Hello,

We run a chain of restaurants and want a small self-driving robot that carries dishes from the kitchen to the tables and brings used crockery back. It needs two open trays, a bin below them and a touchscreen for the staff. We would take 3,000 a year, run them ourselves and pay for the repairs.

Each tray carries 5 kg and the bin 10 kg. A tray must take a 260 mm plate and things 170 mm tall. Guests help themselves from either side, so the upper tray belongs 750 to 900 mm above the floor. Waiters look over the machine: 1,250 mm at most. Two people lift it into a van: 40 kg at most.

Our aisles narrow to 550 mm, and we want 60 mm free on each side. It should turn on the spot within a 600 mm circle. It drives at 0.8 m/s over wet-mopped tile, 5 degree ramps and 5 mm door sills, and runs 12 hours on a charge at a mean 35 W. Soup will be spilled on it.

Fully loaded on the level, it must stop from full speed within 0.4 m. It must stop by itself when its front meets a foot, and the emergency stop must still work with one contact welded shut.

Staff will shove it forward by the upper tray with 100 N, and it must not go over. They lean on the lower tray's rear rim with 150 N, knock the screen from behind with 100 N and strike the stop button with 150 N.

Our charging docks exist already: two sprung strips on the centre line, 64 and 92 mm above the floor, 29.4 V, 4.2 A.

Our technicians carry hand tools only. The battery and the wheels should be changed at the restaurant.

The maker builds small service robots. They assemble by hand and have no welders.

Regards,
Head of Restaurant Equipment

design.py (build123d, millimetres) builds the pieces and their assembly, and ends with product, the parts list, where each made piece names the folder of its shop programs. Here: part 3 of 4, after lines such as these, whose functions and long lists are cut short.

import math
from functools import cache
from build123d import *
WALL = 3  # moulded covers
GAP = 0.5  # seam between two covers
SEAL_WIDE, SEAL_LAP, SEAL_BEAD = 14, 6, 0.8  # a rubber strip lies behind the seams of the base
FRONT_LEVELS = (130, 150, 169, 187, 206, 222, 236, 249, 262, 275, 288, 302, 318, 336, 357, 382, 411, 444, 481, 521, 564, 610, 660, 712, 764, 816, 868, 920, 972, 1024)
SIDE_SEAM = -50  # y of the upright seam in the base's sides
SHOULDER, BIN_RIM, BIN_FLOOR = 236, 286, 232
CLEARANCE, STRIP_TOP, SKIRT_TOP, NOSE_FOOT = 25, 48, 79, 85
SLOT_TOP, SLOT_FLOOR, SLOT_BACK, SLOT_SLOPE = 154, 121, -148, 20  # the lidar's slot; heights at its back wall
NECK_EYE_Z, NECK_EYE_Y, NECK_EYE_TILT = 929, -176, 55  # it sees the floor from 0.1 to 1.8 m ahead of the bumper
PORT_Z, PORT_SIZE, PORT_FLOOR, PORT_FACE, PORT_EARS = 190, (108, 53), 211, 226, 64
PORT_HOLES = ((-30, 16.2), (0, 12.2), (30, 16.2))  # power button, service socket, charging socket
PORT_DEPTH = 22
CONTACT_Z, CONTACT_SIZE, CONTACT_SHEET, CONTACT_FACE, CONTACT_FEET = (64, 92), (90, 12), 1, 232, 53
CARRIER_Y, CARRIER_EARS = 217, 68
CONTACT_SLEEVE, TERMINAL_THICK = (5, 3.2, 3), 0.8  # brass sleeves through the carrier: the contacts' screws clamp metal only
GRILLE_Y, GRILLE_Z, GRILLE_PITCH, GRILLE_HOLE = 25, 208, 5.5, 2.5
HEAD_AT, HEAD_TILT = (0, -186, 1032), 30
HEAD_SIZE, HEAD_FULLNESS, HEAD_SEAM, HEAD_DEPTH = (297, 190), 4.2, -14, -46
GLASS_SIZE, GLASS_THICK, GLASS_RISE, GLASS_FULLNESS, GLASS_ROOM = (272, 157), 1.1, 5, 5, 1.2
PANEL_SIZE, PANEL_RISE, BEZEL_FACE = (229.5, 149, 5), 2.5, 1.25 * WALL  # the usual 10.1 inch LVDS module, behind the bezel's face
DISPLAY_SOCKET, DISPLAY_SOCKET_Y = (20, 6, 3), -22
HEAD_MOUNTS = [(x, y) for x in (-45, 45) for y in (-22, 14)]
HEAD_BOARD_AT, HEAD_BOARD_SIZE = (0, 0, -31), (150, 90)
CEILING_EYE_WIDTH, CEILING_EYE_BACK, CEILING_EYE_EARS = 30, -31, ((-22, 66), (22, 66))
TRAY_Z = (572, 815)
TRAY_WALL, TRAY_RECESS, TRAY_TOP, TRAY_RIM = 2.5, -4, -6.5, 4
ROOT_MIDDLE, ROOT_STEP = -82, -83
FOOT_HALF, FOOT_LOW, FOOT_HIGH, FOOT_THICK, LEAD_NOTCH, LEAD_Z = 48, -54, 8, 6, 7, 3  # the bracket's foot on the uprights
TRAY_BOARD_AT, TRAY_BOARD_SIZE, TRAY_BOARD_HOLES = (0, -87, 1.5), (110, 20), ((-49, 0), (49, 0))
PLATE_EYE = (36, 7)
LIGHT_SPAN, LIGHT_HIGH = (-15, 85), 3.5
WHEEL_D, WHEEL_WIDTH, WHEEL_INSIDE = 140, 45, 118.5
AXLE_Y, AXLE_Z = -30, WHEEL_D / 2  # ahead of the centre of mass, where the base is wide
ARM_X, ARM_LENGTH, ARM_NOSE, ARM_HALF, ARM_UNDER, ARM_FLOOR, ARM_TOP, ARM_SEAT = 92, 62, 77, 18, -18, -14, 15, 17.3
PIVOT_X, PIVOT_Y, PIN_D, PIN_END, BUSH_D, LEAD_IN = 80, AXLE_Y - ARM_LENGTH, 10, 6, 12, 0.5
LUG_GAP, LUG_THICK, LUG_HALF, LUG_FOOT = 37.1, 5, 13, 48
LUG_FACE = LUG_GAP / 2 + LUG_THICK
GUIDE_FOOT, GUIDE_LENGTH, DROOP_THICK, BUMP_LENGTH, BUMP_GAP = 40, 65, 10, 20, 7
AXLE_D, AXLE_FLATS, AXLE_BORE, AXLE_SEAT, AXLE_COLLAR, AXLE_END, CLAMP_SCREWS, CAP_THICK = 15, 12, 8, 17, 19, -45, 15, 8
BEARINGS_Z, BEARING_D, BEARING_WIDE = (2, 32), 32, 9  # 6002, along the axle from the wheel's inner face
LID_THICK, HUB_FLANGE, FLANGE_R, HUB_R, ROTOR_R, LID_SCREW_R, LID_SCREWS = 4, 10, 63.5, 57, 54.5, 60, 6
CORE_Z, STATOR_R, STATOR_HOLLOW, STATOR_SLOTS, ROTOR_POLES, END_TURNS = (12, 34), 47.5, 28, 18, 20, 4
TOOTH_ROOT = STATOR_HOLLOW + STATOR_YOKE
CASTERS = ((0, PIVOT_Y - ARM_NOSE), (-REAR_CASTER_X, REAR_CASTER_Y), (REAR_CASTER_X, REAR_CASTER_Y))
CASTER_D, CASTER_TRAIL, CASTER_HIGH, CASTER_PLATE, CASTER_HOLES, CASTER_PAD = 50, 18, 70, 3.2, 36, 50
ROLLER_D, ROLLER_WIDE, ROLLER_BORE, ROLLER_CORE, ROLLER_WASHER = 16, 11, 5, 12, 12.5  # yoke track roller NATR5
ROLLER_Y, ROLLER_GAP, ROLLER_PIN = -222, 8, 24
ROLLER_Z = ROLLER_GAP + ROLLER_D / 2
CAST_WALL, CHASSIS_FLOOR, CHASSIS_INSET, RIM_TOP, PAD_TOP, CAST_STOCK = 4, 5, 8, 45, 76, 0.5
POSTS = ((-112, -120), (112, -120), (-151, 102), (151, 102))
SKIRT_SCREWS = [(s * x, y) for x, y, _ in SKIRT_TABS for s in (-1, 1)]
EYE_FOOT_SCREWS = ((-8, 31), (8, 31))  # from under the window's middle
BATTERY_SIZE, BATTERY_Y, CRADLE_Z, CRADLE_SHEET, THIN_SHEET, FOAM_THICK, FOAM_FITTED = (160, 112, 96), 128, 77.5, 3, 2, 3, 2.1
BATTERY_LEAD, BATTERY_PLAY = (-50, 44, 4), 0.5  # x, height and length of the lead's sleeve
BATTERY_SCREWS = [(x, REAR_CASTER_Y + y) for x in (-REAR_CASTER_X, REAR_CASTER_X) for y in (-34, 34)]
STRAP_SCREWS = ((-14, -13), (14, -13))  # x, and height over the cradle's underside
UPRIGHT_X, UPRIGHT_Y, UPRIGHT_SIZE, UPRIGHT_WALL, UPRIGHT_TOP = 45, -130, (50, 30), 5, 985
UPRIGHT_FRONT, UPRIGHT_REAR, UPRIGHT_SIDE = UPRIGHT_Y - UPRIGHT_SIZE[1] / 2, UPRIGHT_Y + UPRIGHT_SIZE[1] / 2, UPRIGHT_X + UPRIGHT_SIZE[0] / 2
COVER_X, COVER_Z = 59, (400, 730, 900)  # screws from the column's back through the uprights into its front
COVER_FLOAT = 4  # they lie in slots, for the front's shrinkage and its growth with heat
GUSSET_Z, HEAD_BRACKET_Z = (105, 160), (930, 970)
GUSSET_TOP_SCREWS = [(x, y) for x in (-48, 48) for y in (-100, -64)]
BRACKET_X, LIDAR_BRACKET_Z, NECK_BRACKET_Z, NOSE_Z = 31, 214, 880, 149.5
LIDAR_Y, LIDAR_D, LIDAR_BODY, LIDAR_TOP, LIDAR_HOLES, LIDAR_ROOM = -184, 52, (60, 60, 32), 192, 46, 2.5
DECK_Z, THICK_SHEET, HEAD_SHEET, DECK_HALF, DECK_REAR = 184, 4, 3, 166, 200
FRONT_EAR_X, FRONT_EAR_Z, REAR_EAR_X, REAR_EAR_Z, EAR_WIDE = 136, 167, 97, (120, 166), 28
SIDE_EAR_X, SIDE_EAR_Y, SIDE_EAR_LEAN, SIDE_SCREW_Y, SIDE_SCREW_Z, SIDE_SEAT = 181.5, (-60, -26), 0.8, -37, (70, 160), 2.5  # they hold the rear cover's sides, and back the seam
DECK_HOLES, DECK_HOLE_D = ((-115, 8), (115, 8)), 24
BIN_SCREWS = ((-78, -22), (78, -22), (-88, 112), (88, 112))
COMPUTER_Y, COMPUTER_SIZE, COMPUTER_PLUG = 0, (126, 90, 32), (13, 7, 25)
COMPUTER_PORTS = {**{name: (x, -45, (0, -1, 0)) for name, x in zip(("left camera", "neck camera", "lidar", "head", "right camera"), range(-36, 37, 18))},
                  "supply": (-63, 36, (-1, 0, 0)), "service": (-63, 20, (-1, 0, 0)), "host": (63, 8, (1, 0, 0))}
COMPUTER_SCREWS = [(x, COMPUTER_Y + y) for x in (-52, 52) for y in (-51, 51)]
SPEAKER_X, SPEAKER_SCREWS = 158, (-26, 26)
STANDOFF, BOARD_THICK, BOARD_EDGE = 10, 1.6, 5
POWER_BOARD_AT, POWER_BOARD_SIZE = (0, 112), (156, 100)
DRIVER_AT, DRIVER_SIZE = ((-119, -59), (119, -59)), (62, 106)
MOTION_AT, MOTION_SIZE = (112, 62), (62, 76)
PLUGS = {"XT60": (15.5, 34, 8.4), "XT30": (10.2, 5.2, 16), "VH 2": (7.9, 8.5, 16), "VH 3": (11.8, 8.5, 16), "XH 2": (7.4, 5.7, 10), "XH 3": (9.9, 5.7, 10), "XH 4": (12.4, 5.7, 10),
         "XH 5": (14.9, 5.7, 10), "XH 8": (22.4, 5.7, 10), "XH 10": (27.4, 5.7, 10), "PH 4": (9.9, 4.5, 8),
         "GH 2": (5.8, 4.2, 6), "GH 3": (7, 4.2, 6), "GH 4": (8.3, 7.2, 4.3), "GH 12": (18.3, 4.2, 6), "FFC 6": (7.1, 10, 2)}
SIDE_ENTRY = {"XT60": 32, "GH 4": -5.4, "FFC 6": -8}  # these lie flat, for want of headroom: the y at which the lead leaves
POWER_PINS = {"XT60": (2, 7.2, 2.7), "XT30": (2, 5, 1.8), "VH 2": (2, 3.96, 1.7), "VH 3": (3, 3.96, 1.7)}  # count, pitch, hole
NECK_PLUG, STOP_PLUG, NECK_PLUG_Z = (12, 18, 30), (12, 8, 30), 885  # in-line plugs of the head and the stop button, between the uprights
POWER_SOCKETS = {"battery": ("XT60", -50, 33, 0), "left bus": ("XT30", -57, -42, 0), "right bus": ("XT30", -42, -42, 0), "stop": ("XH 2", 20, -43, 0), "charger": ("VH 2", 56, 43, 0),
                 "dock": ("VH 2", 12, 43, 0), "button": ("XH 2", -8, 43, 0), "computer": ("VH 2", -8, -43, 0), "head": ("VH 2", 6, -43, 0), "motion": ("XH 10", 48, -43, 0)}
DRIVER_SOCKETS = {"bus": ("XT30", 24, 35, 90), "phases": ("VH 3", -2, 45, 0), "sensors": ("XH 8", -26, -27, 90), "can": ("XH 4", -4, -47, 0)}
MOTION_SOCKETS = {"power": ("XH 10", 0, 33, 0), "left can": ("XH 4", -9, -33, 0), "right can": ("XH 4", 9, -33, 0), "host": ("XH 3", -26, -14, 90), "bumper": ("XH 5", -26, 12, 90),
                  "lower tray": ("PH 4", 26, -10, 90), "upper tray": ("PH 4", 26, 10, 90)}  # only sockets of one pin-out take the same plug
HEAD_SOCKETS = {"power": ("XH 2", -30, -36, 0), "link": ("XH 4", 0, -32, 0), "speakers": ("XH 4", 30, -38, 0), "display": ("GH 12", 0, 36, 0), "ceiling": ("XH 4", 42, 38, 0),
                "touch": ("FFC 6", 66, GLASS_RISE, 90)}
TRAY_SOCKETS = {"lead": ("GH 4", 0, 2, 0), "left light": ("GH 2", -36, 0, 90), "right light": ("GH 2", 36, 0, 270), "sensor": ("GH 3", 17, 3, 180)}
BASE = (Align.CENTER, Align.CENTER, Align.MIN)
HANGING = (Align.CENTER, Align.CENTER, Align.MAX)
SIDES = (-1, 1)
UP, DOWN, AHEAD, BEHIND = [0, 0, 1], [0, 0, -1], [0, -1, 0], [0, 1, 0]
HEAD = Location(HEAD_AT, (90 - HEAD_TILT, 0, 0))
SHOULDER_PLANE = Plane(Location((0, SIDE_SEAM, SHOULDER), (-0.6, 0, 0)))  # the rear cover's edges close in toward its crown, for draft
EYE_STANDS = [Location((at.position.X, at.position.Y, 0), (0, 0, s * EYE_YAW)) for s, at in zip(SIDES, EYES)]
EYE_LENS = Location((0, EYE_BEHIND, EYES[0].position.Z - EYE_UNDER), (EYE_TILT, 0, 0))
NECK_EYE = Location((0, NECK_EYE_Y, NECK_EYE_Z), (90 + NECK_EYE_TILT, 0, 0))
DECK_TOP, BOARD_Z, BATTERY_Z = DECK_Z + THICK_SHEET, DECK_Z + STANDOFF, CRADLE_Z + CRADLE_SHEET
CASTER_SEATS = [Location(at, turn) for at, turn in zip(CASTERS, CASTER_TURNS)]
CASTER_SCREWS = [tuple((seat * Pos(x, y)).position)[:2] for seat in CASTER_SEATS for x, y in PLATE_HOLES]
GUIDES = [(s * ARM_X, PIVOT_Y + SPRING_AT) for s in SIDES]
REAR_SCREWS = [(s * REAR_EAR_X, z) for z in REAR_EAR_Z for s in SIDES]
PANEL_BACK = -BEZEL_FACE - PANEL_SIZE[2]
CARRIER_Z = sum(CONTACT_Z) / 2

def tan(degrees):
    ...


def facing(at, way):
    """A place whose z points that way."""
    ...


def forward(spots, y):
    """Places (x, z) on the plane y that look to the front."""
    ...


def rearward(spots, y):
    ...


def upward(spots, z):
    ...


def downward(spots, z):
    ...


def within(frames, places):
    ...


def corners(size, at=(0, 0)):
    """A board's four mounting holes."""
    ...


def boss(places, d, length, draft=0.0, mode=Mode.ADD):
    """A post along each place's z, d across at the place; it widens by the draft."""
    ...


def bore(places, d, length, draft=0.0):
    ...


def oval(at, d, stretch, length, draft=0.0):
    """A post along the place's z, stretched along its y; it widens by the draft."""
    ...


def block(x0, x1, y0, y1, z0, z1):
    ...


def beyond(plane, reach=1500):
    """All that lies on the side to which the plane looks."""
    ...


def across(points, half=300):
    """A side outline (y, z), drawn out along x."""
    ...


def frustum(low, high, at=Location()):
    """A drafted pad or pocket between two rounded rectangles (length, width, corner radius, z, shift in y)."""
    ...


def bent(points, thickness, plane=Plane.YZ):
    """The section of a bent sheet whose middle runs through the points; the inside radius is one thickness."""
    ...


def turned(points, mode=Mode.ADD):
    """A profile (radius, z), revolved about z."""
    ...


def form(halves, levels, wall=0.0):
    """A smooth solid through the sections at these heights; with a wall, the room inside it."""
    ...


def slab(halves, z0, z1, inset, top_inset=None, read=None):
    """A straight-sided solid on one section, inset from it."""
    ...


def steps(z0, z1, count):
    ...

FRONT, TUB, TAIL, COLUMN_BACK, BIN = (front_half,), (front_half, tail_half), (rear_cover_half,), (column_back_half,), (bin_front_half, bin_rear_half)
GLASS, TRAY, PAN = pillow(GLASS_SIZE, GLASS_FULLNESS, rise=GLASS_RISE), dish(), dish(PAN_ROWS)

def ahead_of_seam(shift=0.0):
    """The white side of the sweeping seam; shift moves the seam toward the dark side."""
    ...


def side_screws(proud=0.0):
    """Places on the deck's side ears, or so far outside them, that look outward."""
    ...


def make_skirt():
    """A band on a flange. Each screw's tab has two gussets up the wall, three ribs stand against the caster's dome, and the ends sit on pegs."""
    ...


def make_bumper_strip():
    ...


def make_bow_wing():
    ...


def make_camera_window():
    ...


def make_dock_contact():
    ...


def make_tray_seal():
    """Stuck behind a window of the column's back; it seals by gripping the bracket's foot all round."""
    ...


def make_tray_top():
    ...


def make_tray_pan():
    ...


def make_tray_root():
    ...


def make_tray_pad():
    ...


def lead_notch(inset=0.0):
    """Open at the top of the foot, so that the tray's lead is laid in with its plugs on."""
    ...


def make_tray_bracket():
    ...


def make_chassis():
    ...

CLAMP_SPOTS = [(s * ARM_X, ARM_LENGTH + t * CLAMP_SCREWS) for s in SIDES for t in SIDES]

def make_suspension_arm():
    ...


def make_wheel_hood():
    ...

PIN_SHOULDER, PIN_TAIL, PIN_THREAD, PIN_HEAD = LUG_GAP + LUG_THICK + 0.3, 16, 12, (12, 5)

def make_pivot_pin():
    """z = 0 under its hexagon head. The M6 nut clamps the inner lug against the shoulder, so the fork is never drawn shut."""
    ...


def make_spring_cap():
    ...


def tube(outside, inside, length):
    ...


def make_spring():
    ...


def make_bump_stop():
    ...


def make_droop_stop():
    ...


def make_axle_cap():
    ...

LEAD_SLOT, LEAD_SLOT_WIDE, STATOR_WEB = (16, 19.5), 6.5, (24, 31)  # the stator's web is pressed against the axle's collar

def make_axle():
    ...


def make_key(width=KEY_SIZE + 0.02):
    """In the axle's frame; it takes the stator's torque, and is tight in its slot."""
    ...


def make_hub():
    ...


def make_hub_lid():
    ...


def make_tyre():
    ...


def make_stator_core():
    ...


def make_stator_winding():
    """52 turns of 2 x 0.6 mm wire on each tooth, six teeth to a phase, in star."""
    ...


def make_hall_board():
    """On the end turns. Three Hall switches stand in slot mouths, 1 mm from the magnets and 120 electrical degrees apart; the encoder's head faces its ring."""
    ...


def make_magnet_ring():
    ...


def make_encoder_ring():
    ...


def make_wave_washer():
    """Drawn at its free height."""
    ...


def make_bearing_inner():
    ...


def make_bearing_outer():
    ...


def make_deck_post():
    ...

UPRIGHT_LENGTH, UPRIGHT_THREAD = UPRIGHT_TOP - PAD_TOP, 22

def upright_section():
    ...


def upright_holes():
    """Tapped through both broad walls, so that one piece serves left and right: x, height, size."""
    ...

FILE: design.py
UPRIGHT_SLOTS = [(COVER_X - UPRIGHT_X, z - PAD_TOP) for z in COVER_Z]


def make_upright():
    with BuildPart() as upright:
        extrude(upright_section(), amount=UPRIGHT_LENGTH)
        for x, z, d in upright_holes():
            bore(rearward([(x, z)], -UPRIGHT_SIZE[1] / 2), d, UPRIGHT_SIZE[1])
        add([oval(at, 4.5, COVER_FLOAT, UPRIGHT_SIZE[1]) for at in rearward(UPRIGHT_SLOTS, -UPRIGHT_SIZE[1] / 2)], mode=Mode.SUBTRACT)
        bore([facing((UPRIGHT_SIZE[0] / 2, 0, z - PAD_TOP), (-1, 0, 0)) for z in GUSSET_Z + HEAD_BRACKET_Z], 5, UPRIGHT_WALL + 1)
        bore([Location()], 8, UPRIGHT_THREAD)
    return upright.part


def plan(points, radius, z0=0, z1=400):
    """An outline that is symmetric about x = 0, from its right half, drawn out along z."""
    face = Face(Wire.make_polygon([(x, y, z0) for x, y in points] + [(-x, y, z0) for x, y in points[::-1]]))
    return Solid.extrude(face.fillet_2d(radius, face.vertices()), (0, 0, z1 - z0))


def board_spots():
    return corners(POWER_BOARD_SIZE, POWER_BOARD_AT) + [p for at in DRIVER_AT for p in corners(DRIVER_SIZE, at)] + corners(MOTION_SIZE, MOTION_AT)


def speaker_spots():
    return [(s * (SPEAKER_X - 7), GRILLE_Y + y) for s in SIDES for y in SPEAKER_SCREWS]


def make_deck():
    t, ear = THICK_SHEET, EAR_WIDE / 2
    front, rear, level = UPRIGHT_FRONT + t / 2, DECK_REAR - t / 2, DECK_Z + t / 2
    with BuildPart() as deck:
        extrude(bent([(front, NOSE_Z - 9), (front, level), (rear, level), (rear, REAR_EAR_Z[0] - 10)], t), amount=DECK_HALF + 1, both=True)
        add(plan([(76, UPRIGHT_REAR + 3), (76, -134), (FRONT_EAR_X - ear, -134), (FRONT_EAR_X - ear, -160), (FRONT_EAR_X + ear, -160), (FRONT_EAR_X + ear, -132), (DECK_HALF, -110), (DECK_HALF, 102),
                  (148, 148), (REAR_EAR_X + ear, DECK_REAR - 13), (REAR_EAR_X + ear, 220), (REAR_EAR_X - ear, 220), (REAR_EAR_X - ear, 170)], 3), mode=Mode.INTERSECT)
        low = SIDE_SCREW_Z[0] - 10
        side = [(SIDE_EAR_X - t / 2 + (DECK_Z - z) * tan(SIDE_EAR_LEAN), z) for z in (level, low)]
        extrude(bent([(-x, z) for x, z in side[::-1]] + side, t, Plane.XZ.offset(-SIDE_EAR_Y[0])), amount=SIDE_EAR_Y[1] - SIDE_EAR_Y[0], dir=BEHIND)
        bore(side_screws(-t - 1), 4, t + 2)
        for spots, d in ((POSTS, 6.6), (GUSSET_TOP_SCREWS, 4.5), (DECK_HOLES, DECK_HOLE_D), (board_spots(), 4.2), (BIN_SCREWS, 4), (COMPUTER_SCREWS, 4), (speaker_spots(), 4)):
            bore(upward(spots, DECK_Z), d, t)
        bore(rearward([(s * FRONT_EAR_X, NOSE_Z) for s in SIDES], UPRIGHT_FRONT), 4, t)
        bore(rearward([(s * FRONT_EAR_X, FRONT_EAR_Z) for s in SIDES], UPRIGHT_FRONT), 4.5, t)
        bore(forward(REAR_SCREWS, DECK_REAR), 4, t)
    return deck.part


def make_column_gusset():
    t = THICK_SHEET
    leg, web, low, neck = UPRIGHT_SIDE + t / 2, DECK_Z - t / 2, GUSSET_Z[0] - 11, UPRIGHT_REAR + 3
    with BuildPart() as gusset:
        extrude(bent([(-leg, low - 5), (-leg, web), (leg, web), (leg, low - 5)], t, Plane.XZ), amount=200, both=True)
        add(across([(UPRIGHT_FRONT + 2, low), (neck - 4, low), (-56, DECK_Z - 22), (-56, DECK_TOP), (neck, DECK_TOP), (neck, DECK_Z - 11), (UPRIGHT_FRONT + 2, DECK_Z - 11)]), mode=Mode.INTERSECT)
        bore([facing((-80, UPRIGHT_Y, z), (1, 0, 0)) for z in GUSSET_Z], 5.5, 160)
        bore(downward(GUSSET_TOP_SCREWS, DECK_Z), 4, t)
    return gusset.part


def make_head_bracket():
    t, back = HEAD_SHEET, HEAD.inverse()
    leg, web = UPRIGHT_SIDE + t / 2, HEAD_DEPTH - t / 2
    with BuildPart() as bracket:
        extrude(bent([(-leg, -120), (-leg, web), (leg, web), (leg, -120)], t, Plane.XZ), amount=100, both=True)
        add(across([(26, -40), (-34, -40), (-34, -58), (-75, -99), (-64, -112), (26, -60)]), mode=Mode.INTERSECT)
        bore([back * facing((-80, UPRIGHT_Y, z), (1, 0, 0)) for z in HEAD_BRACKET_Z], 5.5, 160)
        bore(downward(HEAD_MOUNTS, HEAD_DEPTH), 4.5, t)
    return bracket.part


LIDAR_SPOTS = [(i * LIDAR_HOLES / 2, LIDAR_Y + j * LIDAR_HOLES / 2) for i in SIDES for j in SIDES]


def make_lidar_bracket():
    t = THIN_SHEET
    with BuildPart() as bracket:
        extrude(bent([(LIDAR_Y - 29, LIDAR_TOP + t / 2), (UPRIGHT_FRONT - t / 2, LIDAR_TOP + t / 2), (UPRIGHT_FRONT - t / 2, LIDAR_BRACKET_Z + 9)], t), amount=BRACKET_X + 9, both=True)
        bore(upward(LIDAR_SPOTS, LIDAR_TOP), 3.4, t)
        bore(forward([(s * BRACKET_X, LIDAR_BRACKET_Z) for s in SIDES], UPRIGHT_FRONT), 4.5, t)
    return bracket.part


CAMERA_SIZE, CAMERA_SCREW, NECK_CAMERA_SIZE = (48, 18, 14), 14, (78, 17, 13)
CAMERA_BASE, NECK_CAMERA_BASE = 20, 36  # between the lenses


def make_camera_bracket():
    t, seat = THIN_SHEET, EYE_LENS * Pos(0, 0, -CAMERA_SIZE[2])
    knee, top = ((seat * Pos(0, y, -t / 2)).position for y in (-13, 7))
    (x, y), foot, wide = EYE_FOOT_SCREWS[1], STRIP_TOP + t / 2, CAMERA_SCREW + 5
    side = [(x + 6, STRIP_TOP - 1), (x + 6, knee.Z - 14), (wide, knee.Z - 7), (wide, top.Z + 5)]  # the foot is narrow, to clear the caster's dome
    with BuildPart() as bracket:
        extrude(bent([(y + 6.5, foot), (knee.Y, foot), (knee.Y, knee.Z), (top.Y, top.Z)], t), amount=wide + 1, both=True)
        with BuildSketch(Plane.XZ):
            Polygon(*side, *[(-u, z) for u, z in side[::-1]], align=None)
        extrude(amount=-60, mode=Mode.INTERSECT)
        bore(upward(EYE_FOOT_SCREWS, STRIP_TOP), 4.5, t)
        bore([seat * Pos(s * CAMERA_SCREW, 0, -t) for s in SIDES], 3.4, t)
    return bracket.part


def make_neck_bracket():
    t, seat = THIN_SHEET, NECK_EYE * Pos(0, 0, -NECK_CAMERA_SIZE[2])
    middle, wall, top = (seat * Pos(0, 0, -t / 2)).position, UPRIGHT_FRONT - t / 2, (seat * Pos(0, 8, -t / 2)).position
    with BuildPart() as bracket:
        extrude(bent([(wall, NECK_BRACKET_Z - 9), (wall, middle.Z - (wall - middle.Y) / tan(NECK_EYE_TILT)), (top.Y, top.Z)], t), amount=BRACKET_X + 9, both=True)
        bore(forward([(s * BRACKET_X, NECK_BRACKET_Z) for s in SIDES], UPRIGHT_FRONT), 4.5, t)
        bore([seat * Pos(s * CAMERA_SCREW, 0, -t) for s in SIDES], 3.4, t)
    return bracket.part


STRAP_HALF, STRAP_SEAT, STRAP_TOP = 23, BATTERY_SIZE[1] / 2 + BATTERY_PLAY, BATTERY_SIZE[2] + FOAM_FITTED + THIN_SHEET


def make_battery_cradle():
    """Open to the rear: two sides guide the pack to the front wall, and the strap is screwed to a lip under it."""
    t, spots = CRADLE_SHEET, [(x, y - BATTERY_Y) for x, y in BATTERY_SCREWS]
    side, floor, wall, lip = BATTERY_SIZE[0] / 2 + BATTERY_PLAY + t / 2, t / 2, -STRAP_SEAT - t / 2, STRAP_SEAT - t / 2
    (x, front), (_, rear) = spots[2:]
    ear, relief, post = x + 8, side - 3 * t, STRAP_HALF + 9
    with BuildPart() as cradle:
        extrude(bent([(wall, t + STRAP_TOP + 2.5), (wall, floor), (lip, floor), (lip, STRAP_SCREWS[0][1] - 8)], t), amount=post, both=True)
        add([block(u, u + 10, lip - 3 * t, 70, -30, 9) for u in (STRAP_HALF, -STRAP_HALF - 10)], mode=Mode.SUBTRACT)
        extrude(bent([(-side, 28), (-side, floor), (side, floor), (side, 28)], t, Plane.XZ.offset(-front - 12)), amount=rear - front - 24, dir=BEHIND)
        with BuildSketch() as plate:
            Polygon((post, wall + 4 * t), (relief, wall + 4 * t), (ear, front - 8), (ear, front + 8), (relief, front + 8), (relief, rear - 8), (ear, rear - 8), (ear, rear + 8), (post, rear + 8), align=None)
            fillet(plate.vertices().group_by(Axis.X)[-1], 4)
            mirror(about=Plane.YZ)
        extrude(amount=t, dir=UP)
        add(block(-STRAP_HALF - 0.3, STRAP_HALF + 0.3, wall - t, wall + t, STRAP_TOP, STRAP_TOP + t), mode=Mode.SUBTRACT)  # slot for the strap's end
        bore(upward(spots, 0), 4.5, t)
        bore(forward(STRAP_SCREWS, STRAP_SEAT), 4, t)
    return cradle.part


def make_battery_strap():
    t = THIN_SHEET
    leg, top, spots = STRAP_SEAT + t / 2, STRAP_TOP - t / 2, [(x, z - CRADLE_SHEET) for x, z in STRAP_SCREWS]
    with BuildPart() as strap:
        extrude(bent([(-STRAP_SEAT - CRADLE_SHEET - 8, top), (leg, top), (leg, spots[0][1] - 8)], t), amount=STRAP_HALF, both=True)
        bore(rearward(spots, STRAP_SEAT), 4.5, t)
    return strap.part


FOAM_SIZE = (2 * STRAP_HALF - 2, BATTERY_SIZE[1] - 20)


def make_battery_pad():
    with BuildPart() as pad:
        with BuildSketch():
            RectangleRounded(*FOAM_SIZE, 4)
        extrude(amount=FOAM_THICK)
    return pad.part


def circuit_board(size, table, holes=None):
    with BuildPart() as board:
        Box(*size, BOARD_THICK, align=BASE)
        bore(upward(holes or corners(size), 0), 3.2, BOARD_THICK)
        for kind, x, y, turn in table.values():
            if kind in POWER_PINS:
                count, pitch, d = POWER_PINS[kind]
                bore([Location((x, y), turn) * Pos((k - (count - 1) / 2) * pitch, 0) for k in range(count)], d, BOARD_THICK)
    return board.part


def make_power_board():
    return circuit_board(POWER_BOARD_SIZE, POWER_SOCKETS)


def make_motor_driver():
    return circuit_board(DRIVER_SIZE, DRIVER_SOCKETS)


def make_motion_board():
    return circuit_board(MOTION_SIZE, MOTION_SOCKETS)


def make_head_board():
    return circuit_board(HEAD_BOARD_SIZE, HEAD_SOCKETS)


def make_tray_board():
    return circuit_board(TRAY_BOARD_SIZE, TRAY_SOCKETS, TRAY_BOARD_HOLES)


# ======== Bought parts

def screw(d, length, head, high, domed=True, point=0.5):
    """Origin under the head, shank toward -z; the head has a hexagon socket."""
    crown = [(head / 2, 0.15 * high), (0.455 * head, 0.4 * high), (0.2 * head, high)] if domed else [(head / 2, high - 0.1 * d), (head / 2 - 0.1 * d, high)]
    with BuildPart() as piece:
        turned([(0, -length), (max(d / 2 - point, 0.3), -length), (d / 2, point - length), (d / 2, 0), (head / 2, 0), *crown, (0, high)])
        with BuildSketch(Plane.XY.offset(high)):
            RegularPolygon(d * (0.3 if domed else 0.4), 6, major_radius=False)
        extrude(amount=-0.55 * high, mode=Mode.SUBTRACT)
    return piece.part


def make_button_screw(d, length):
    """ISO 7380."""
    return screw(d, length, {3: 5.7, 4: 7.6, 5: 9.5, 6: 10.5}[d], 0.55 * d, point=0.12 * d)


def make_cap_screw(d, length):
    """ISO 4762."""
    return screw(d, length, {6: 10, 8: 13}[d], d, domed=False, point=0.6)


def make_tapping_screw(d, length):
    head, high = {2.9: (5.5, 2.4), 4.2: (8, 3.5)}[d]
    with BuildPart() as piece:
        turned([(0, -length), (0.1 * d, -length), (d / 2, 0.8 * d - length), (d / 2, 0), (head / 2, 0), (head / 2, 0.57 * high), (0.33 * head, high), (0, high)])
        with Locations((0, 0, high)), PolarLocations(0, 2, angular_range=180):
            Box(0.5 * head, 0.2 * d, high / 2, align=HANGING, mode=Mode.SUBTRACT)
    return piece.part


def make_tray_screw():
    """A countersunk thread-forming screw, 3 x 14."""
    with BuildPart() as piece:
        turned([(0, -14), (1, -14), (1.5, -13), (1.5, -1.5), (3, 0), (0, 0)])
        with PolarLocations(0, 2, angular_range=180):
            Box(3, 0.6, 1.2, align=HANGING, mode=Mode.SUBTRACT)
    return piece.part


def nut(d, flats, high, collar=0.0):
    with BuildPart() as piece:
        with BuildSketch():
            RegularPolygon(flats / 2, 6, major_radius=False)
        extrude(amount=high)
        if collar:
            boss([Pos(0, 0, high)], flats - 0.8, collar, -20)
        bore([Location()], d, high + collar)
    return piece.part


def make_insert():
    with BuildPart() as insert:
        turned([(2, 0), (2.5, 0), (2.5, -8), (2, -8)])
    return insert.part


def make_pivot_bush():
    with BuildPart() as bush:
        turned([(PIN_D / 2 + 0.01, 1), (9, 1), (9, 0), (BUSH_D / 2 + 0.02, 0), (BUSH_D / 2 + 0.02, -3.6), (BUSH_D / 2 - 0.4, -4), (PIN_D / 2 + 0.01, -4)])
    return bush.part


def make_guide_bolt():
    """ISO 7379; z = 0 at its shoulder."""
    with BuildPart() as bolt:
        turned([(0, -13), (3.4, -13), (4, -12.4), (4, 0), (4.98, 0), (4.98, GUIDE_LENGTH), (8, GUIDE_LENGTH), (8, GUIDE_LENGTH + 7), (0, GUIDE_LENGTH + 7)])
        with BuildSketch(Plane.XY.offset(GUIDE_LENGTH + 7)):
            RegularPolygon(2.5, 6, major_radius=False)
        extrude(amount=-4, mode=Mode.SUBTRACT)
    return bolt.part


def make_caster_plate():
    with BuildPart() as plate:
        with BuildSketch(Plane.XY.offset(CASTER_HIGH)):
            RectangleRounded(CASTER_HOLES + 12, CASTER_HOLES + 12, 6)
            with GridLocations(CASTER_HOLES, CASTER_HOLES, 2, 2):
                Circle(2.75, mode=Mode.SUBTRACT)
        extrude(amount=-CASTER_PLATE)
        turned([(0, 67), (19, 67), (19, 62), (5, 62), (5, 57.9), (9, 57.9), (9, 55.5), (0, 55.5)])  # race and kingpin
    return plate.part


def make_caster_fork():
    axle = CASTER_D / 2
    with BuildPart() as fork:
        turned([(5.05, 58), (19, 58), (19, 61.95), (5.05, 61.95)])
        with BuildSketch(Plane.YZ.offset(10.5), Plane.YZ.offset(-13)):
            Polygon((-13, 59), (-13, 52), (CASTER_TRAIL - 7, axle - 3), (CASTER_TRAIL + 7, axle), (13.5, 52), (13, 59), align=None)
            with Locations((CASTER_TRAIL, axle)):
                Circle(8)
        extrude(amount=2.5)
        boss([facing((-13.2, CASTER_TRAIL, axle), (1, 0, 0))], 8, 26.4)
    return fork.part


def make_caster_wheel():
    with BuildPart() as wheel:
        with BuildSketch(Plane.XZ) as section:
            Polygon((4.03, -10.4), (9, -10.4), (10, -8), (17, -8), (18, -10), (CASTER_D / 2, -10), (CASTER_D / 2, 10), (18, 10), (17, 8), (10, 8), (9, 10.4), (4.03, 10.4), align=None)
            fillet(section.vertices().group_by(Axis.X)[-1], 5)
        revolve(axis=Axis.Z)
    return wheel.part

def make_roller_core():
    """The track roller's inner ring with its two side washers."""
    r, rim, end = ROLLER_BORE / 2, ROLLER_WASHER / 2, ROLLER_CORE / 2
    with BuildPart() as core:
        turned([(r, -end), (rim, -end), (rim, 1.5 - end), (4, 1.5 - end), (4, end - 1.5), (rim, end - 1.5), (rim, end), (r, end)])
    return core.part


def make_nose_roller():
    """The outer ring with its needles and seals."""
    r, rim, face, step = ROLLER_D / 2, ROLLER_WASHER / 2 + 0.1, ROLLER_WIDE / 2, ROLLER_CORE / 2 - 1.6
    side = [(4.03, step), (rim, step), (rim, face), (r - 0.3, face), (r, face - 0.3)]
    with BuildPart() as roller:
        turned(side + [(x, -z) for x, z in side[::-1]])
    return roller.part


def make_roller_pin():
    """ISO 2338, m6."""
    r = ROLLER_BORE / 2 + 0.005
    with BuildPart() as pin:
        turned([(0, 0), (r - LEAD_IN, 0), (r, LEAD_IN), (r, ROLLER_PIN - LEAD_IN), (r - LEAD_IN, ROLLER_PIN), (0, ROLLER_PIN)])
    return pin.part


def make_battery():
    with BuildPart() as pack:
        Box(*BATTERY_SIZE, align=BASE)
        fillet(pack.edges(), 4)
        boss(rearward([BATTERY_LEAD[:2]], BATTERY_SIZE[1] / 2), 12, BATTERY_LEAD[2])  # the lead's sleeve
    return pack.part


def make_computer():
    length, width, high = COMPUTER_SIZE
    with BuildPart() as case:
        Box(length, width, high, align=BASE)
        with BuildSketch():
            RectangleRounded(length - 4, width + 24, 3)
        extrude(amount=2)
        with Locations((0, 0, high)), GridLocations(8, 0, 15, 1):
            Box(5, width, 9, align=HANGING, mode=Mode.SUBTRACT)  # cooling fins
        bore(upward([(x, y - COMPUTER_Y) for x, y in COMPUTER_SCREWS], 0), 4.5, 2)
        with Locations(*[facing((x, y, 13), way) for x, y, way in COMPUTER_PORTS.values()]):
            Box(*COMPUTER_PLUG, align=BASE)  # plugs in its ports
    return case.part


def make_speaker():
    """A boxed speaker on a foot; it sounds toward +x."""
    with BuildPart() as box:
        add([block(0, 15, -33, 33, 0, 41), block(-13, 1, -33, 33, 0, 2)])
        bore([facing((15, 0, GRILLE_Z - DECK_TOP), (-1, 0, 0))], 35, 4, -65)
        bore(upward([(-7, y) for y in SPEAKER_SCREWS], 0), 4.5, 2)
    return box.part


def make_lidar():
    """It hangs from z = 0."""
    with BuildPart() as lidar:
        Box(*LIDAR_BODY, align=HANGING)
        fillet(lidar.edges().filter_by(Axis.Z), 5)
        Cylinder(LIDAR_D / 2, LIDAR_TOP - SLOT_FLOOR - 0.5, align=HANGING)
        fillet(lidar.edges().group_by(Axis.Z)[0], 9)
        bore(downward([(x, y - LIDAR_Y) for x, y in LIDAR_SPOTS], 0), 3, 7)
    return lidar.part


def stereo_camera(size, base):
    """It looks along z from z = 0: two lenses, and a projector between them."""
    with BuildPart() as camera:
        with BuildSketch():
            RectangleRounded(size[0], size[1], size[1] / 2 - 2)
        extrude(amount=-size[2])
        bore(downward([(x * base / 2, 0) for x in (-1, 0, 1)], 0), 7, 1.5, -30)
        bore(upward([(s * CAMERA_SCREW, 0) for s in SIDES], -size[2]), 3, 6)
    return camera.part


def make_image_module():
    """In the head's frame; its window lies level in the top of the head."""
    top, back, half = HEAD_SIZE[1] / 2 - 3, CEILING_EYE_BACK, CEILING_EYE_WIDTH / 2
    rise = (HEAD_SEAM - 0.4 - back) * tan(HEAD_TILT)
    with BuildPart() as module:
        add(across([(58, back), (top + rise, back), (top, HEAD_SEAM - 0.4), (58, HEAD_SEAM - 0.4)], half))
        add(block(-28, 28, 61, 71, back - 2, back + 0.5))
        bore(upward(CEILING_EYE_EARS, back - 2), 3.2, 3)
        bore([Location((0, top + rise / 2, (back + HEAD_SEAM - 0.4) / 2), (90 + HEAD_TILT, 0, 0))], 13, 1.5, -40)
    return module.part


def make_touch_glass():
    with BuildPart() as glass:
        add(slab(GLASS, -GLASS_THICK, 0, 0))
    return glass.part


def make_display():
    """Taped to the back of the bezel's face; its wide edge, with the drivers, lies at the bottom."""
    with BuildPart() as panel:
        with Locations((0, PANEL_RISE, -BEZEL_FACE)):
            Box(*PANEL_SIZE, align=HANGING)
        with Locations((0, DISPLAY_SOCKET_Y, PANEL_BACK)):
            Box(*DISPLAY_SOCKET, align=HANGING)
    return panel.part


def make_stop_button():
    with BuildPart() as button:
        turned([(0, -32), (9.5, -32), (9.5, -16), (11, -16), (11, 0), (14.5, 0), (14.5, 3), (9, 4), (9, 9), (16, 9), (16, 14), (13, 17), (0, 18.5)])
    return button.part


def panel_part(d, depth, hollow=0.0):
    """A round part for a panel hole, with a rim at z = 0 and a threaded barrel below."""
    with BuildPart() as part:
        turned([(0, -depth), (d / 2 - 1.5, -depth), (d / 2 - 1.5, -12), (d / 2, -12), (d / 2, 0), (d / 2 + 1.5, 0), (d / 2 + 1.5, 1.5), (d / 2 - 1, 3), (0, 3)])
        bore([facing((0, 0, 3), (0, 0, -1))], d - 5, hollow or 0.6)
    return part.part


def make_power_button():
    """The soft flap lies on its tall plunger, so a finger can press it with the flap shut."""
    with BuildPart() as button:
        add(panel_part(16, PORT_DEPTH))
        Cylinder(5.5, PORT_FACE - PORT_FLOOR - TRAY_WALL, align=BASE)
    return button.part


def make_slot_grommet():
    """In the axle's frame."""
    with BuildPart() as grommet:
        with BuildSketch(Plane.XZ.offset(-AXLE_BORE / 2)):
            with Locations((0, sum(LEAD_SLOT) / 2)):
                SlotCenterToCenter(LEAD_SLOT[1] - LEAD_SLOT[0], LEAD_SLOT_WIDE + 0.1, rotation=90)
                SlotCenterToCenter(LEAD_SLOT[1] - LEAD_SLOT[0], LEAD_SLOT_WIDE - 1.4, rotation=90, mode=Mode.SUBTRACT)
        extrude(amount=(AXLE_BORE - AXLE_COLLAR) / 2 - 0.5)
    return grommet.part


def make_tape_switch():
    with BuildPart() as tape:
        add(slab(TUB, CLEARANCE + 2, RIM_TOP - 2, CHASSIS_INSET - 2.6, CHASSIS_INSET - 2.2, STRIP_TOP))
        add(slab(TUB, CLEARANCE, RIM_TOP, CHASSIS_INSET - 0.03, CHASSIS_INSET + 0.47, STRIP_TOP), mode=Mode.SUBTRACT)
        add(block(0, 300, SIDE_SEAM, SIDE_SEAM + 14, 0, 100), mode=Mode.SUBTRACT)  # the gap for its lead
    return tape.part


def make_skirt_seal():
    """Inside the skirt's top edge; it is the back of the groove under the nose, which presses on it."""
    with BuildPart() as seal:
        add(slab(FRONT, SKIRT_TOP - SEAL_LAP, NOSE_FOOT + 2, WALL, read=STRIP_TOP))
        add(slab(FRONT, SKIRT_TOP - SEAL_LAP - 1, NOSE_FOOT + 3, 2 * WALL, read=STRIP_TOP), mode=Mode.SUBTRACT)
        add(block(-300, 300, SIDE_EAR_Y[0] - 1, 300, 0, 100), mode=Mode.SUBTRACT)
    return seal.part


def make_bin_seal():
    """Stuck inside the bin's lower edge; the rear cover presses on it."""
    with BuildPart() as seal:
        add(form(TUB, steps(222, 250, 4), WALL - 0.1))
        add(form(TUB, steps(222, 250, 4), 2 * WALL), mode=Mode.SUBTRACT)
        add([beyond(SHOULDER_PLANE.offset(SEAL_WIDE - SEAL_LAP)), beyond(SHOULDER_PLANE.reverse().offset(SEAL_LAP)), block(-300, 300, -300, SIDE_SEAM + GAP, 0, 300)], mode=Mode.SUBTRACT)
    return seal.part


def make_shoulder_seal():
    """One length, stuck inside the column's front along both sweeps of its seam; the bin squeezes the bead on its free half."""
    top = BIN_RIM - WALL - GAP
    with BuildPart() as seal:
        add(form(FRONT, FRONT_LEVELS, WALL - SEAL_BEAD))
        add(block(-300, 300, -300, SIDE_SEAM - 0.1, SHOULDER + SEAL_LAP - SEAL_WIDE - 2, top), mode=Mode.INTERSECT)
        add(ahead_of_seam(SEAL_LAP), mode=Mode.INTERSECT)
        add(ahead_of_seam(SEAL_LAP - SEAL_WIDE) - beyond(Plane.XY.offset(top - SEAL_WIDE)), mode=Mode.SUBTRACT)
        add(form(FRONT, FRONT_LEVELS, 2 * WALL), mode=Mode.SUBTRACT)
        add(ahead_of_seam(GAP / 2) - form(FRONT, FRONT_LEVELS, WALL - 0.1), mode=Mode.SUBTRACT)
    return seal.part


def make_lead_bush():
    """It lines the notch in a tray bracket's foot."""
    with BuildPart() as bush:
        add(lead_notch(-0.02))
        add([lead_notch(1.5), block(-9, 9, -200, 0, FOOT_HIGH, 20)], mode=Mode.SUBTRACT)
    return bush.part


def make_ring_terminal():
    """Its barrel points along y."""
    with BuildPart() as terminal:
        with BuildSketch():
            Circle(3.3)
            Rectangle(3.4, 8, align=(Align.CENTER, Align.MIN))
            Circle(1.6, mode=Mode.SUBTRACT)
        extrude(amount=TERMINAL_THICK)
        boss([facing((0, 6, 2), BEHIND)], 4, 7)
    return terminal.part


def make_tray_light():
    with BuildPart() as light:
        add(slab(TRAY, -LIGHT_HIGH / 2, LIGHT_HIGH / 2, 0.6))
        add(slab(TRAY, -LIGHT_HIGH, LIGHT_HIGH, 7), mode=Mode.SUBTRACT)
        add(block(0, 300, *LIGHT_SPAN, -9, 9), mode=Mode.INTERSECT)
    return light.part


def make_plate_detector():
    with BuildPart() as detector:
        add(block(-PLATE_EYE[0] / 2, PLATE_EYE[0] / 2, -73, -64.5, 0.02, PLATE_EYE[1]))
        bore(forward([(s * 10, PLATE_EYE[1] / 2) for s in SIDES], -64.5), 4.5, 1)
    return detector.part


def make_grommet():
    r = DECK_HOLE_D / 2
    with BuildPart() as grommet:
        turned([(r - 2, -1.5), (r + 2.5, -1.5), (r + 2.5, 0), (r, 0), (r, THICK_SHEET), (r + 2.5, THICK_SHEET), (r + 2.5, THICK_SHEET + 1.5), (r - 2, THICK_SHEET + 1.5)])
    return grommet.part


def make_bung():
    """It shuts a screw's well in the bin against spills; its hollow shank is squeezed by a seventh."""
    with BuildPart() as bung:
        turned([(0, 1), (6, 1), (7, 0), (5.3, 0), (5.2, -5), (4.6, -6), (3.3, -6), (3.3, -0.5), (0, -0.5)])
    return bung.part


def make_harness_clip():
    """Its foot sticks on the upright at x = 0; the leads go in through the gate."""
    with BuildPart() as clip:
        add(frustum((37, 24, 1, 0), (37, 24, 1, 10), Pos(18.5, 0)))
        add([frustum((34, 21, 1.5, 0), (34, 21, 1.5, 10), Pos(18.5, 0)), block(17, 18.5, 9, 13, 0, 10)], mode=Mode.SUBTRACT)
    return clip.part


def make_plug(kind):
    # A soldered socket and the plug in it, keyed by the rib, drawn as one piece
    length, width, high = PLUGS[kind]
    with BuildPart() as pair:
        if kind in SIDE_ENTRY:
            way = math.copysign(1, SIDE_ENTRY[kind])
            with Locations((0, SIDE_ENTRY[kind] - 0.72 * way * width)):
                Box(length, 0.56 * width, high, align=BASE)
            with Locations((0, SIDE_ENTRY[kind] - way * width / 2, high / 2)):
                Box(length - 1.6, width, high - 0.8)
        else:
            Box(length, width, 0.65 * high, align=BASE)
            Box(length - 1.6, width - 1.4, high, align=BASE)
            with Locations((0, width / 2 - 0.7)):
                Box(length / 4, 1.4, 0.9 * high, align=BASE)
    return pair.part


def make_inline_plug(size):
    # The harness's socket on its adhesive foot at x = 0, and the latched plug in it from above, drawn as one piece
    high, wide, length = size
    with BuildPart() as pair:
        add([block(0, 1.5, -12, 12, 0, 0.6 * length), block(1.5, high, -wide / 2, wide / 2, 0, 0.6 * length), block(2.5, high - 1, 1 - wide / 2, wide / 2 - 1, 0, length)])
        add(block(high - 1, high + 1.5, -2, 2, 0.45 * length, 0.9 * length))  # latch
    return pair.part


# ======== Where the pieces stand

HERE = Location()
HANDS = ("left", "right")
ARM = Pos(0, PIVOT_Y, AXLE_Z)
PIVOTS = [ARM * Pos(s * PIVOT_X, 0) for s in SIDES]
MOTORS = [Plane((s * WHEEL_INSIDE, AXLE_Y, AXLE_Z), x_dir=(0, s, 0), z_dir=(s, 0, 0)).location for s in SIDES]
ROLLER = facing((0, ROLLER_Y, ROLLER_Z), (1, 0, 0))
CRADLE = Pos(0, BATTERY_Y, CRADLE_Z)
UPRIGHTS = [Location((s * UPRIGHT_X, UPRIGHT_Y, PAD_TOP), (0, 0, 90 - 90 * s)) for s in SIDES]
INLINE = [Location((s * (UPRIGHT_X - UPRIGHT_SIZE[0] / 2 - 0.02), UPRIGHT_Y, NECK_PLUG_Z), (0, 0, 90 + 90 * s)) for s in SIDES]
TRAYS = [Pos(0, 0, z) for z in TRAY_Z]
CAMERAS = [stand * EYE_LENS for stand in EYE_STANDS]
SPEAKERS = [Location((s * SPEAKER_X, GRILLE_Y, DECK_TOP), (0, 0, 90 - 90 * s)) for s in SIDES]
LIGHTS = [tray * Location((0, 0, TRAY_TOP - LIGHT_HIGH / 2 - 0.03), (0, 90 - 90 * s, 0)) for tray in TRAYS for s in SIDES]
CARRIER = facing((0, CARRIER_Y, CARRIER_Z), BEHIND)
CONTACTS = [CARRIER * Pos(0, z - CARRIER_Z) for z in CONTACT_Z]
CONTACT_STUDS = [(s * CONTACT_FEET, z) for z in CONTACT_Z for s in SIDES]
WIRED_STUDS, STUD_Y = CONTACT_STUDS[::3], CARRIER_Y - CONTACT_SLEEVE[2]
PORTS = rearward([(x, PORT_Z) for x, _ in PORT_HOLES], PORT_FLOOR + TRAY_WALL)
PORT_NUTS = forward([(x, PORT_Z) for x, _ in PORT_HOLES], PORT_FLOOR)
SPRING_FOOT, GUIDE_HEAD = AXLE_Z + ARM_FLOOR, GUIDE_FOOT + GUIDE_LENGTH
# Boards: place and sockets
BOARDS = {"Power board-1": (Pos(*POWER_BOARD_AT, BOARD_Z), POWER_SOCKETS), "Motion board-1": (Pos(*MOTION_AT, BOARD_Z), MOTION_SOCKETS), "Head board-1": (HEAD * Pos(HEAD_BOARD_AT), HEAD_SOCKETS),
          **{f"Motor driver-{k + 1}": (Pos(*at, BOARD_Z), DRIVER_SOCKETS) for k, at in enumerate(DRIVER_AT)},
          **{f"Tray board-{k + 1}": (tray * Pos(TRAY_BOARD_AT), TRAY_SOCKETS) for k, tray in enumerate(TRAYS)}}


def sockets(kind):
    """Board and place of every socket of one kind."""
    return [(board, at * Location((x, y, BOARD_THICK), (0, 0, turn))) for board, (at, table) in BOARDS.items() for sort, x, y, turn in table.values() if sort == kind]


def plugs(kind):
    pair = make_plug(kind)
    return [at * pair for _, at in sockets(kind)]


def sideways(heights, sheet):
    """Screws through a bracket's legs into the uprights' outer walls."""
    return [facing((s * (UPRIGHT_SIDE + sheet), UPRIGHT_Y, z), (s, 0, 0)) for s in SIDES for z in heights]


def camera_screws(at, size):
    return within([at], downward([(s * CAMERA_SCREW, 0) for s in SIDES], -size[2] - THIN_SHEET))


# ======== Words for the product

def copies(name, count, first=1):
    return [f"{name}-{k}" for k in range(first, first + count)]


def share(name, count, k):
    """The copies of a piece that belong to the k-th of several like units."""
    return copies(name, count, k * count + 1)


def made(material, finish, *names):
    return {name: {"folder": name.lower().replace(" ", "_"), "material": material, "finish": finish} for name in names}


def standard(kind, *names, **words):
    return {name: {"bought": kind, **words} for name in names}


def bought(kind, finish, grams, **words):
    return {"bought": kind, "finish": finish, "grams": grams, **words}


def thread(d, pitch, start, end, male=False):
    return {"male": male, "d": d, "pitch": pitch, "from": list(start), "to": list(end)}


def put(names, way=None, travel=0, **words):
    return {"put": [names] if isinstance(names, str) else names, **({"from": way, "travel": travel} if way else {}), **words}


def group(name, *actions):
    return {"group": name, "steps": list(actions)}


def way_of(frame, sign=1):
    return [round(sign * v, 4) for v in frame.z_axis.direction]


def fitted(board):
    """A board's plugs, by name."""
    return [f"Plug {kind}-{k + 1}" for kind in PLUGS for k, (owner, _) in enumerate(sockets(kind)) if owner == board]


def populated(board):
    return group(board.lower(), put(board), put(fitted(board), way_of(BOARDS[board][0]), 20))


def arm_steps():
    """Hangs the arm in the chassis, before the wheels cover its pins."""
    pins = [step for n, s in enumerate(SIDES, 1) for step in (put(f"Pivot pin-{n}", [s, 0, 0], 130), put(f"Pivot washer-{n}", [-s, 0, 0], 18), put(f"Pivot nut-{n}", [-s, 0, 0], 16))]
    return [group("arm", put("Suspension arm-1"), *[put(copies("Pivot bush", 4)[k::2], [s, 0, 0], 10) for k, s in enumerate(SIDES)]), put(copies("Droop stop", 2), UP, 100), put("@arm", UP, 150), *pins]


def drive_steps(k):
    """Builds one hub motor, and clamps it on the arm. The bearings are pressed into hub and lid by their outer rings, and then slide on the axle."""
    n, hand, out, inward = k + 1, HANDS[k], way_of(MOTORS[k]), way_of(MOTORS[k], -1)
    bearing = lambda j: [f"Bearing inner-{2 * k + j}", f"Bearing outer-{2 * k + j}"]
    return [group(f"{hand} rotor", put(f"Hub-{n}"), put(f"Tyre-{n}", out, 50), put(bearing(2), inward, 50)),
            group(f"{hand} lid", put(f"Hub lid-{n}"), put(bearing(1), out, 15), put(f"Encoder ring-{n}", out, 10)),
            group(f"{hand} motor", put(f"Axle-{n}"), put(f"Axle liner-{n}", inward, 60), put(f"Slot grommet-{n}", UP, 10), put(f"Key-{n}", DOWN, 10),
                  put([f"Stator core-{n}", f"Stator winding-{n}", f"Hall board-{n}", f"Magnet ring-{n}"], out, 40), put(f"Wave washer-{n}", inward, 62),
                  put(f"@{hand} lid", inward, 62), put(f"@{hand} rotor", out, 50), put(share("Lid screw", LID_SCREWS, k), inward, 50)),
            put(f"@{hand} motor", UP, 150), put(f"Axle cap-{n}", UP, 70), put(share("Axle screw", 2, k), UP, 80),
            group(f"{hand} guide", put(f"Guide bolt-{n}"), put(f"Spring cap-{n}", DOWN, 85), put(f"Bump stop-{n}", DOWN, 75)),
            put(f"Spring-{n}", UP, 100), put(f"@{hand} guide", UP, 120), put(f"Wheel hood-{n}", UP, 120), put(share("Hood screw", 2, k), UP, 120)]


def tray_steps(k):
    """The lead is laid in the bracket's notch and plugged in before the root cover goes on."""
    n, name = k + 1, ("lower tray", "upper tray")[k]
    return [populated(f"Tray board-{n}"),
            group(name, put(f"Tray top-{n}"), put(f"@tray board-{n}", UP, 20), put(share("Tray board screw", 2, k), UP, 20), put(f"Plate detector-{n}", UP, 20), put(share("Tray light", 2, k), DOWN, 10)),
            group(f"{name} bracket", put(f"Tray bracket-{n}"), put(f"Lead bush-{n}", UP, 15)),
            put(f"@{name} bracket", BEHIND, 360), put(share("Foot screw", 4, k), BEHIND, 360), put(f"@{name}", path=[[0, 0, 14], [0, 360, 0]]),
            put(f"Tray root-{n}", path=[[0, 0, 30], [0, 360, 0]]), put(share("Root screw", 2, k), DOWN, 60),
            put(f"Tray pan-{n}", path=[[0, 0, -58], [0, 360, 0]]), put(share("Tray screw", 6, k), UP, 40), put(f"Tray pad-{n}", UP, 30)]


def on(frame, *points):
    return [(frame * Pos(p)).position for p in points]


def plug(board, name, run, shift=0.0):
    """Where a lead leaves its plug, and the point so far on along the plug's axis."""
    at, table = BOARDS[board]
    kind, x, y, turn = table[name]
    socket, high = at * Location((x, y, BOARD_THICK), (0, 0, turn)), PLUGS[kind][2]
    if kind in SIDE_ENTRY:
        return on(socket, (shift, SIDE_ENTRY[kind], high / 2), (shift, SIDE_ENTRY[kind] + math.copysign(run, SIDE_ENTRY[kind]), high / 2))
    return on(socket, (shift, 0, high), (shift, 0, high + run))


def into(board, name, run, shift=0.0):
    return plug(board, name, run, shift)[::-1]


def port(name, run):
    """A plug in the computer's wall, and the point so far on along its axis."""
    x, y, way = COMPUTER_PORTS[name]
    return on(facing((x, COMPUTER_Y + y, DECK_TOP + 13), way), (0, 0, COMPUTER_PLUG[2]), (0, 0, COMPUTER_PLUG[2] + run))


def cable(d, *points, carried=("frame", 0), finish="black rubber"):
    """A lead that rounds each corner with a radius of three diameters; the first few points may be carried by a moving body."""
    line = [Vector(p) for p in points]
    ways = [(b - a).normalized() for a, b in zip(line, line[1:])]
    through = [(0, line[0], ways[0])]
    for k, (corner, a, b) in enumerate(zip(line[1:], ways, ways[1:]), 1):
        run = 3 * d * tan(a.get_angle(b) / 2)
        through += [(k, corner - a * run, a), (k, corner + b * run, b)]
    through.append((len(line) - 1, line[-1], ways[-1]))
    through = [a for a, b in zip(through, through[1:]) if (b[1] - a[1]).length > 0.3] + through[-1:]
    return {"d": d, "finish": finish, "through": [[carried[0] if k < carried[1] else "frame", [round(v, 1) for v in p], [round(v, 2) for v in w]] for k, p, w in through]}


def riser(x, y, top):
    """A lane of the harness between the uprights."""
    return (x, y, 255), (x, y, top)


def through_neck(d, lead, pole, hole, socket, shift=0.0, **words):
    """The harness's lead to its pole of the neck plug, and the head's own lead on from there, which bows out so that the plug can be drawn."""
    under, low, high, over = on(INLINE[0], *[(*pole, z) for z in (-8, 0, NECK_PLUG[2], NECK_PLUG[2] + 52)])
    inside = on(HEAD, (*hole, HEAD_DEPTH - 16), (*hole, HEAD_BOARD_AT[2] + BOARD_THICK + PLUGS["XH 4"][2] + 6))
    return [cable(d, *lead, under, low, **words), cable(d, high, over, *inside, *into("Head board-1", socket, 6, shift), **words)]


def motor_cables(k):
    """Three loose 0.75 mm2 FEP cores and eight thin ones fill a third of the axle's liner. They are threaded first and get their plugs on the bench, as on any hub motor."""
    s, driver, body, leads = SIDES[k], f"Motor driver-{k + 1}", "arm", []
    loop = lambda dx, dy: [(s * (63 + dx), AXLE_Y + dy - 8, 112), (s * (92 + dx), AXLE_Y + dy - 10, 152), (s * (113 + dx), 8 + dy, 170)]
    for j in (-1, 0, 1):
        inside = on(MOTORS[k], *[(1.7 * s * j, y, z) for y, z in ((TOOTH_ROOT, 10), (STATOR_HOLLOW, 10), (20, 17), (1.4, 17), (1.4, 66 - WHEEL_INSIDE))])
        end = into(driver, "phases", 7, 3.96 * j)
        leads.append(cable(1.7, *inside, *loop(3, 1.7 * j), (s * 116 + 2 * j, 8 + 1.7 * j, end[0].Z), *end, carried=(body, len(inside))))
    inside = on(MOTORS[k], (14, 22, CORE_Z[0] - END_TURNS), (14, 22, 20.2), (0, 12, 20.2), (0, -1.8, 20.2), (0, -1.8, 62 - WHEEL_INSIDE))
    return [*leads, cable(3, *inside, *loop(-1, 0), (s * 112, 8, 223), (DRIVER_AT[k][0] - 14, -50, 223), *into(driver, "sensors", 12), carried=(body, len(inside)))]


def speaker_cables(k):
    s, x = SIDES[k], (6, 11)[k]
    lead = lambda j: [(s * SPEAKER_X, GRILLE_Y + j, 212), (s * 148, GRILLE_Y + j, 212), (s * 132, 20 + j, 221.5), (s * 96, 4 + j, 221.5), (s * 62, j - 6, 227), (x - s * j, -116, 227), *riser(x - s * j, -138, 855)]
    return [part for j, colour in ((-1.25, "black rubber"), (1.25, "red rubber"))
            for part in through_neck(1.2, lead(j), (8.5, 3 * s - 1.2 * s * j), (x - 6 - s * j, -58), "speakers", s * (2.5 - j), finish=colour)]


def tray_cables(k):
    board, tray, z, x = f"Tray board-{k + 1}", TRAYS[k], TRAY_Z[k], (13, 8)[k]
    lead = cable(3, *plug("Motion board-1", ("lower tray", "upper tray")[k], 18), (66 - 5 * k, 2 + 8 * k, 222.5), (x + 14, -60, 222.5), (x, -96, 223), *riser(x, -121 - 5 * k, z - 40),
                 (0, -121 - 5 * k, z + LEAD_Z + 1), (0, -104, z + LEAD_Z + 1), *into(board, "lead", 6))
    lights = [cable(0.9, *plug(board, name, 2.7, s * y), *on(tray, (s * 56, -y - 86, 11.8), (s * 82, -y - 76.5, 4), (s * 104, ROOT_MIDDLE - y, 2), (s * 104, ROOT_MIDDLE - y, -10), (s * 150, -y - 40, -10),
                                                            (s * 184, -2 * y, -8.5)), finish=colour)
              for s, name in zip(SIDES, ("left light", "right light")) for y, colour in ((-0.6, "black rubber"), (0.6, "red rubber"))]
    return [lead, *lights, cable(0.9, *plug(board, "sensor", 2.7), *on(tray, (15, -78, 11.8), (12, -72, PLATE_EYE[1])))]


if __name__ == "__main__":
    button = {size: make_button_screw(*size) for size in ((3, 6), (3, 8), (3, 10), (4, 6), (4, 8), (4, 10), (4, 40), (5, 10), (5, 12), (6, 16))}
    cap = {size: make_cap_screw(*size) for size in ((6, 20), (8, 25))}
    tapping = {size: make_tapping_screw(*size) for size in ((2.9, 9.5), (2.9, 13), (4.2, 13))}
    arm, bush, pin, spring, spring_cap, bump, droop, guide = (make_suspension_arm(), make_pivot_bush(), make_pivot_pin(), make_spring(), make_spring_cap(), make_bump_stop(), make_droop_stop(), make_guide_bolt())

    axle, axle_cap, hub, lid, tyre, inner, outer = make_axle(), make_axle_cap(), make_hub(), make_hub_lid(), make_tyre(), make_bearing_inner(), make_bearing_outer()
    core, winding, halls, magnets, encoder = make_stator_core(), make_stator_winding(), make_hall_board(), make_magnet_ring(), make_encoder_ring()
    caster_plate, caster_fork, caster_wheel, post, upright = make_caster_plate(), make_caster_fork(), make_caster_wheel(), make_deck_post(), make_upright()
    camera_bracket, camera, window, speaker, grommet, wing, contact = make_camera_bracket(), stereo_camera(CAMERA_SIZE, CAMERA_BASE), make_camera_window(), make_speaker(), make_grommet(), make_bow_wing(), make_dock_contact()
    tray_bracket, tray_top, tray_pan, tray_root, tray_pad, light, detector = make_tray_bracket(), make_tray_top(), make_tray_pan(), make_tray_root(), make_tray_pad(), make_tray_light(), make_plate_detector()
    driver, tray_board, tray_screw, insert, standoff = make_motor_driver(), make_tray_board(), make_tray_screw(), make_insert(), tube(4.2, 3, STANDOFF)
    washer, locknut, small_nut, panel_nut = tube(12, 6.4, 1.6), nut(6, 10, 5.2, 1.8), nut(3, 5.5, 2.4), nut(16, 19, 3)
    liner, slot_grommet, lead_bush = tube(AXLE_BORE + 0.09, AXLE_BORE - 1, 57), make_slot_grommet(), make_lead_bush()
    hood, wave_washer, sleeve, terminal = make_wheel_hood(), make_wave_washer(), tube(*CONTACT_SLEEVE), make_ring_terminal()
    key, bung, clip, tray_seal, heel = make_key(), make_bung(), make_harness_clip(), make_tray_seal(), UPRIGHT_REAR + FOOT_THICK

    assembly = Compound(children=[
        HERE * make_chassis(),  # Chassis-1
        ROLLER * make_roller_core(),  # Roller core-1
        ROLLER * make_nose_roller(),  # Nose roller-1
        ROLLER * Pos(0, 0, -ROLLER_PIN / 2) * make_roller_pin(),  # Roller pin-1
        HERE * make_tape_switch(),  # Tape switch-1
        HERE * make_bumper_strip(),  # Bumper strip-1
        HERE * make_skirt(),  # Skirt-1
        HERE * make_skirt_seal(),  # Skirt seal-1
        *[at * button[4, 10] for at in upward(SKIRT_SCREWS, STRIP_TOP + WALL)],  # Skirt screw
        *[at * caster_plate for at in CASTER_SEATS],  # Caster plate
        *[Pos(x, y) * caster_fork for x, y in CASTERS],  # Caster fork
        *[facing((x, y + CASTER_TRAIL, CASTER_D / 2), (1, 0, 0)) * caster_wheel for x, y in CASTERS],  # Caster wheel
        *[at * button[5, 10] for at in downward(CASTER_SCREWS, CASTER_HIGH - CASTER_PLATE)],  # Caster screw
        ARM * arm,  # Suspension arm-1
        *[at * bush for at in within(PIVOTS, [facing((s * ARM_SEAT, 0, 0), (s, 0, 0)) for s in SIDES])],  # Pivot bush
        *[at * facing((s * (PIN_SHOULDER - LUG_GAP / 2), 0, 0), (s, 0, 0)) * pin for s, at in zip(SIDES, PIVOTS)],  # Pivot pin
        *[at * facing((-s * LUG_FACE, 0, 0), (-s, 0, 0)) * washer for s, at in zip(SIDES, PIVOTS)],  # Pivot washer
        *[at * facing((-s * (LUG_FACE + 1.6), 0, 0), (-s, 0, 0)) * locknut for s, at in zip(SIDES, PIVOTS)],  # Pivot nut
        *[at * guide for at in upward(GUIDES, GUIDE_FOOT)],  # Guide bolt
        *[at * droop for at in upward(GUIDES, GUIDE_FOOT)],  # Droop stop
        *[at * spring for at in upward(GUIDES, SPRING_FOOT)],  # Spring
        *[at * spring_cap for at in upward(GUIDES, GUIDE_HEAD)],  # Spring cap
        *[at * bump for at in upward(GUIDES, SPRING_FOOT + BUMP_GAP)],  # Bump stop
        *[ARM * Pos(s * ARM_X, ARM_LENGTH, AXLE_FLATS / 2) * axle_cap for s in SIDES],  # Axle cap
        *[ARM * at * cap[6, 20] for at in upward(CLAMP_SPOTS, AXLE_FLATS / 2 + CAP_THICK)],  # Axle screw
        *[at * axle for at in MOTORS],  # Axle
        *[at * Pos(0, 0, AXLE_END - 1) * liner for at in MOTORS],  # Axle liner
        *[at * slot_grommet for at in MOTORS],  # Slot grommet
        *[at * key for at in MOTORS],  # Key
        *[at * core for at in MOTORS],  # Stator core
        *[at * winding for at in MOTORS],  # Stator winding
        *[at * halls for at in MOTORS],  # Hall board
        *[at * Pos(0, 0, z) * inner for at in MOTORS for z in BEARINGS_Z],  # Bearing inner
        *[at * Pos(0, 0, z) * outer for at in MOTORS for z in BEARINGS_Z],  # Bearing outer
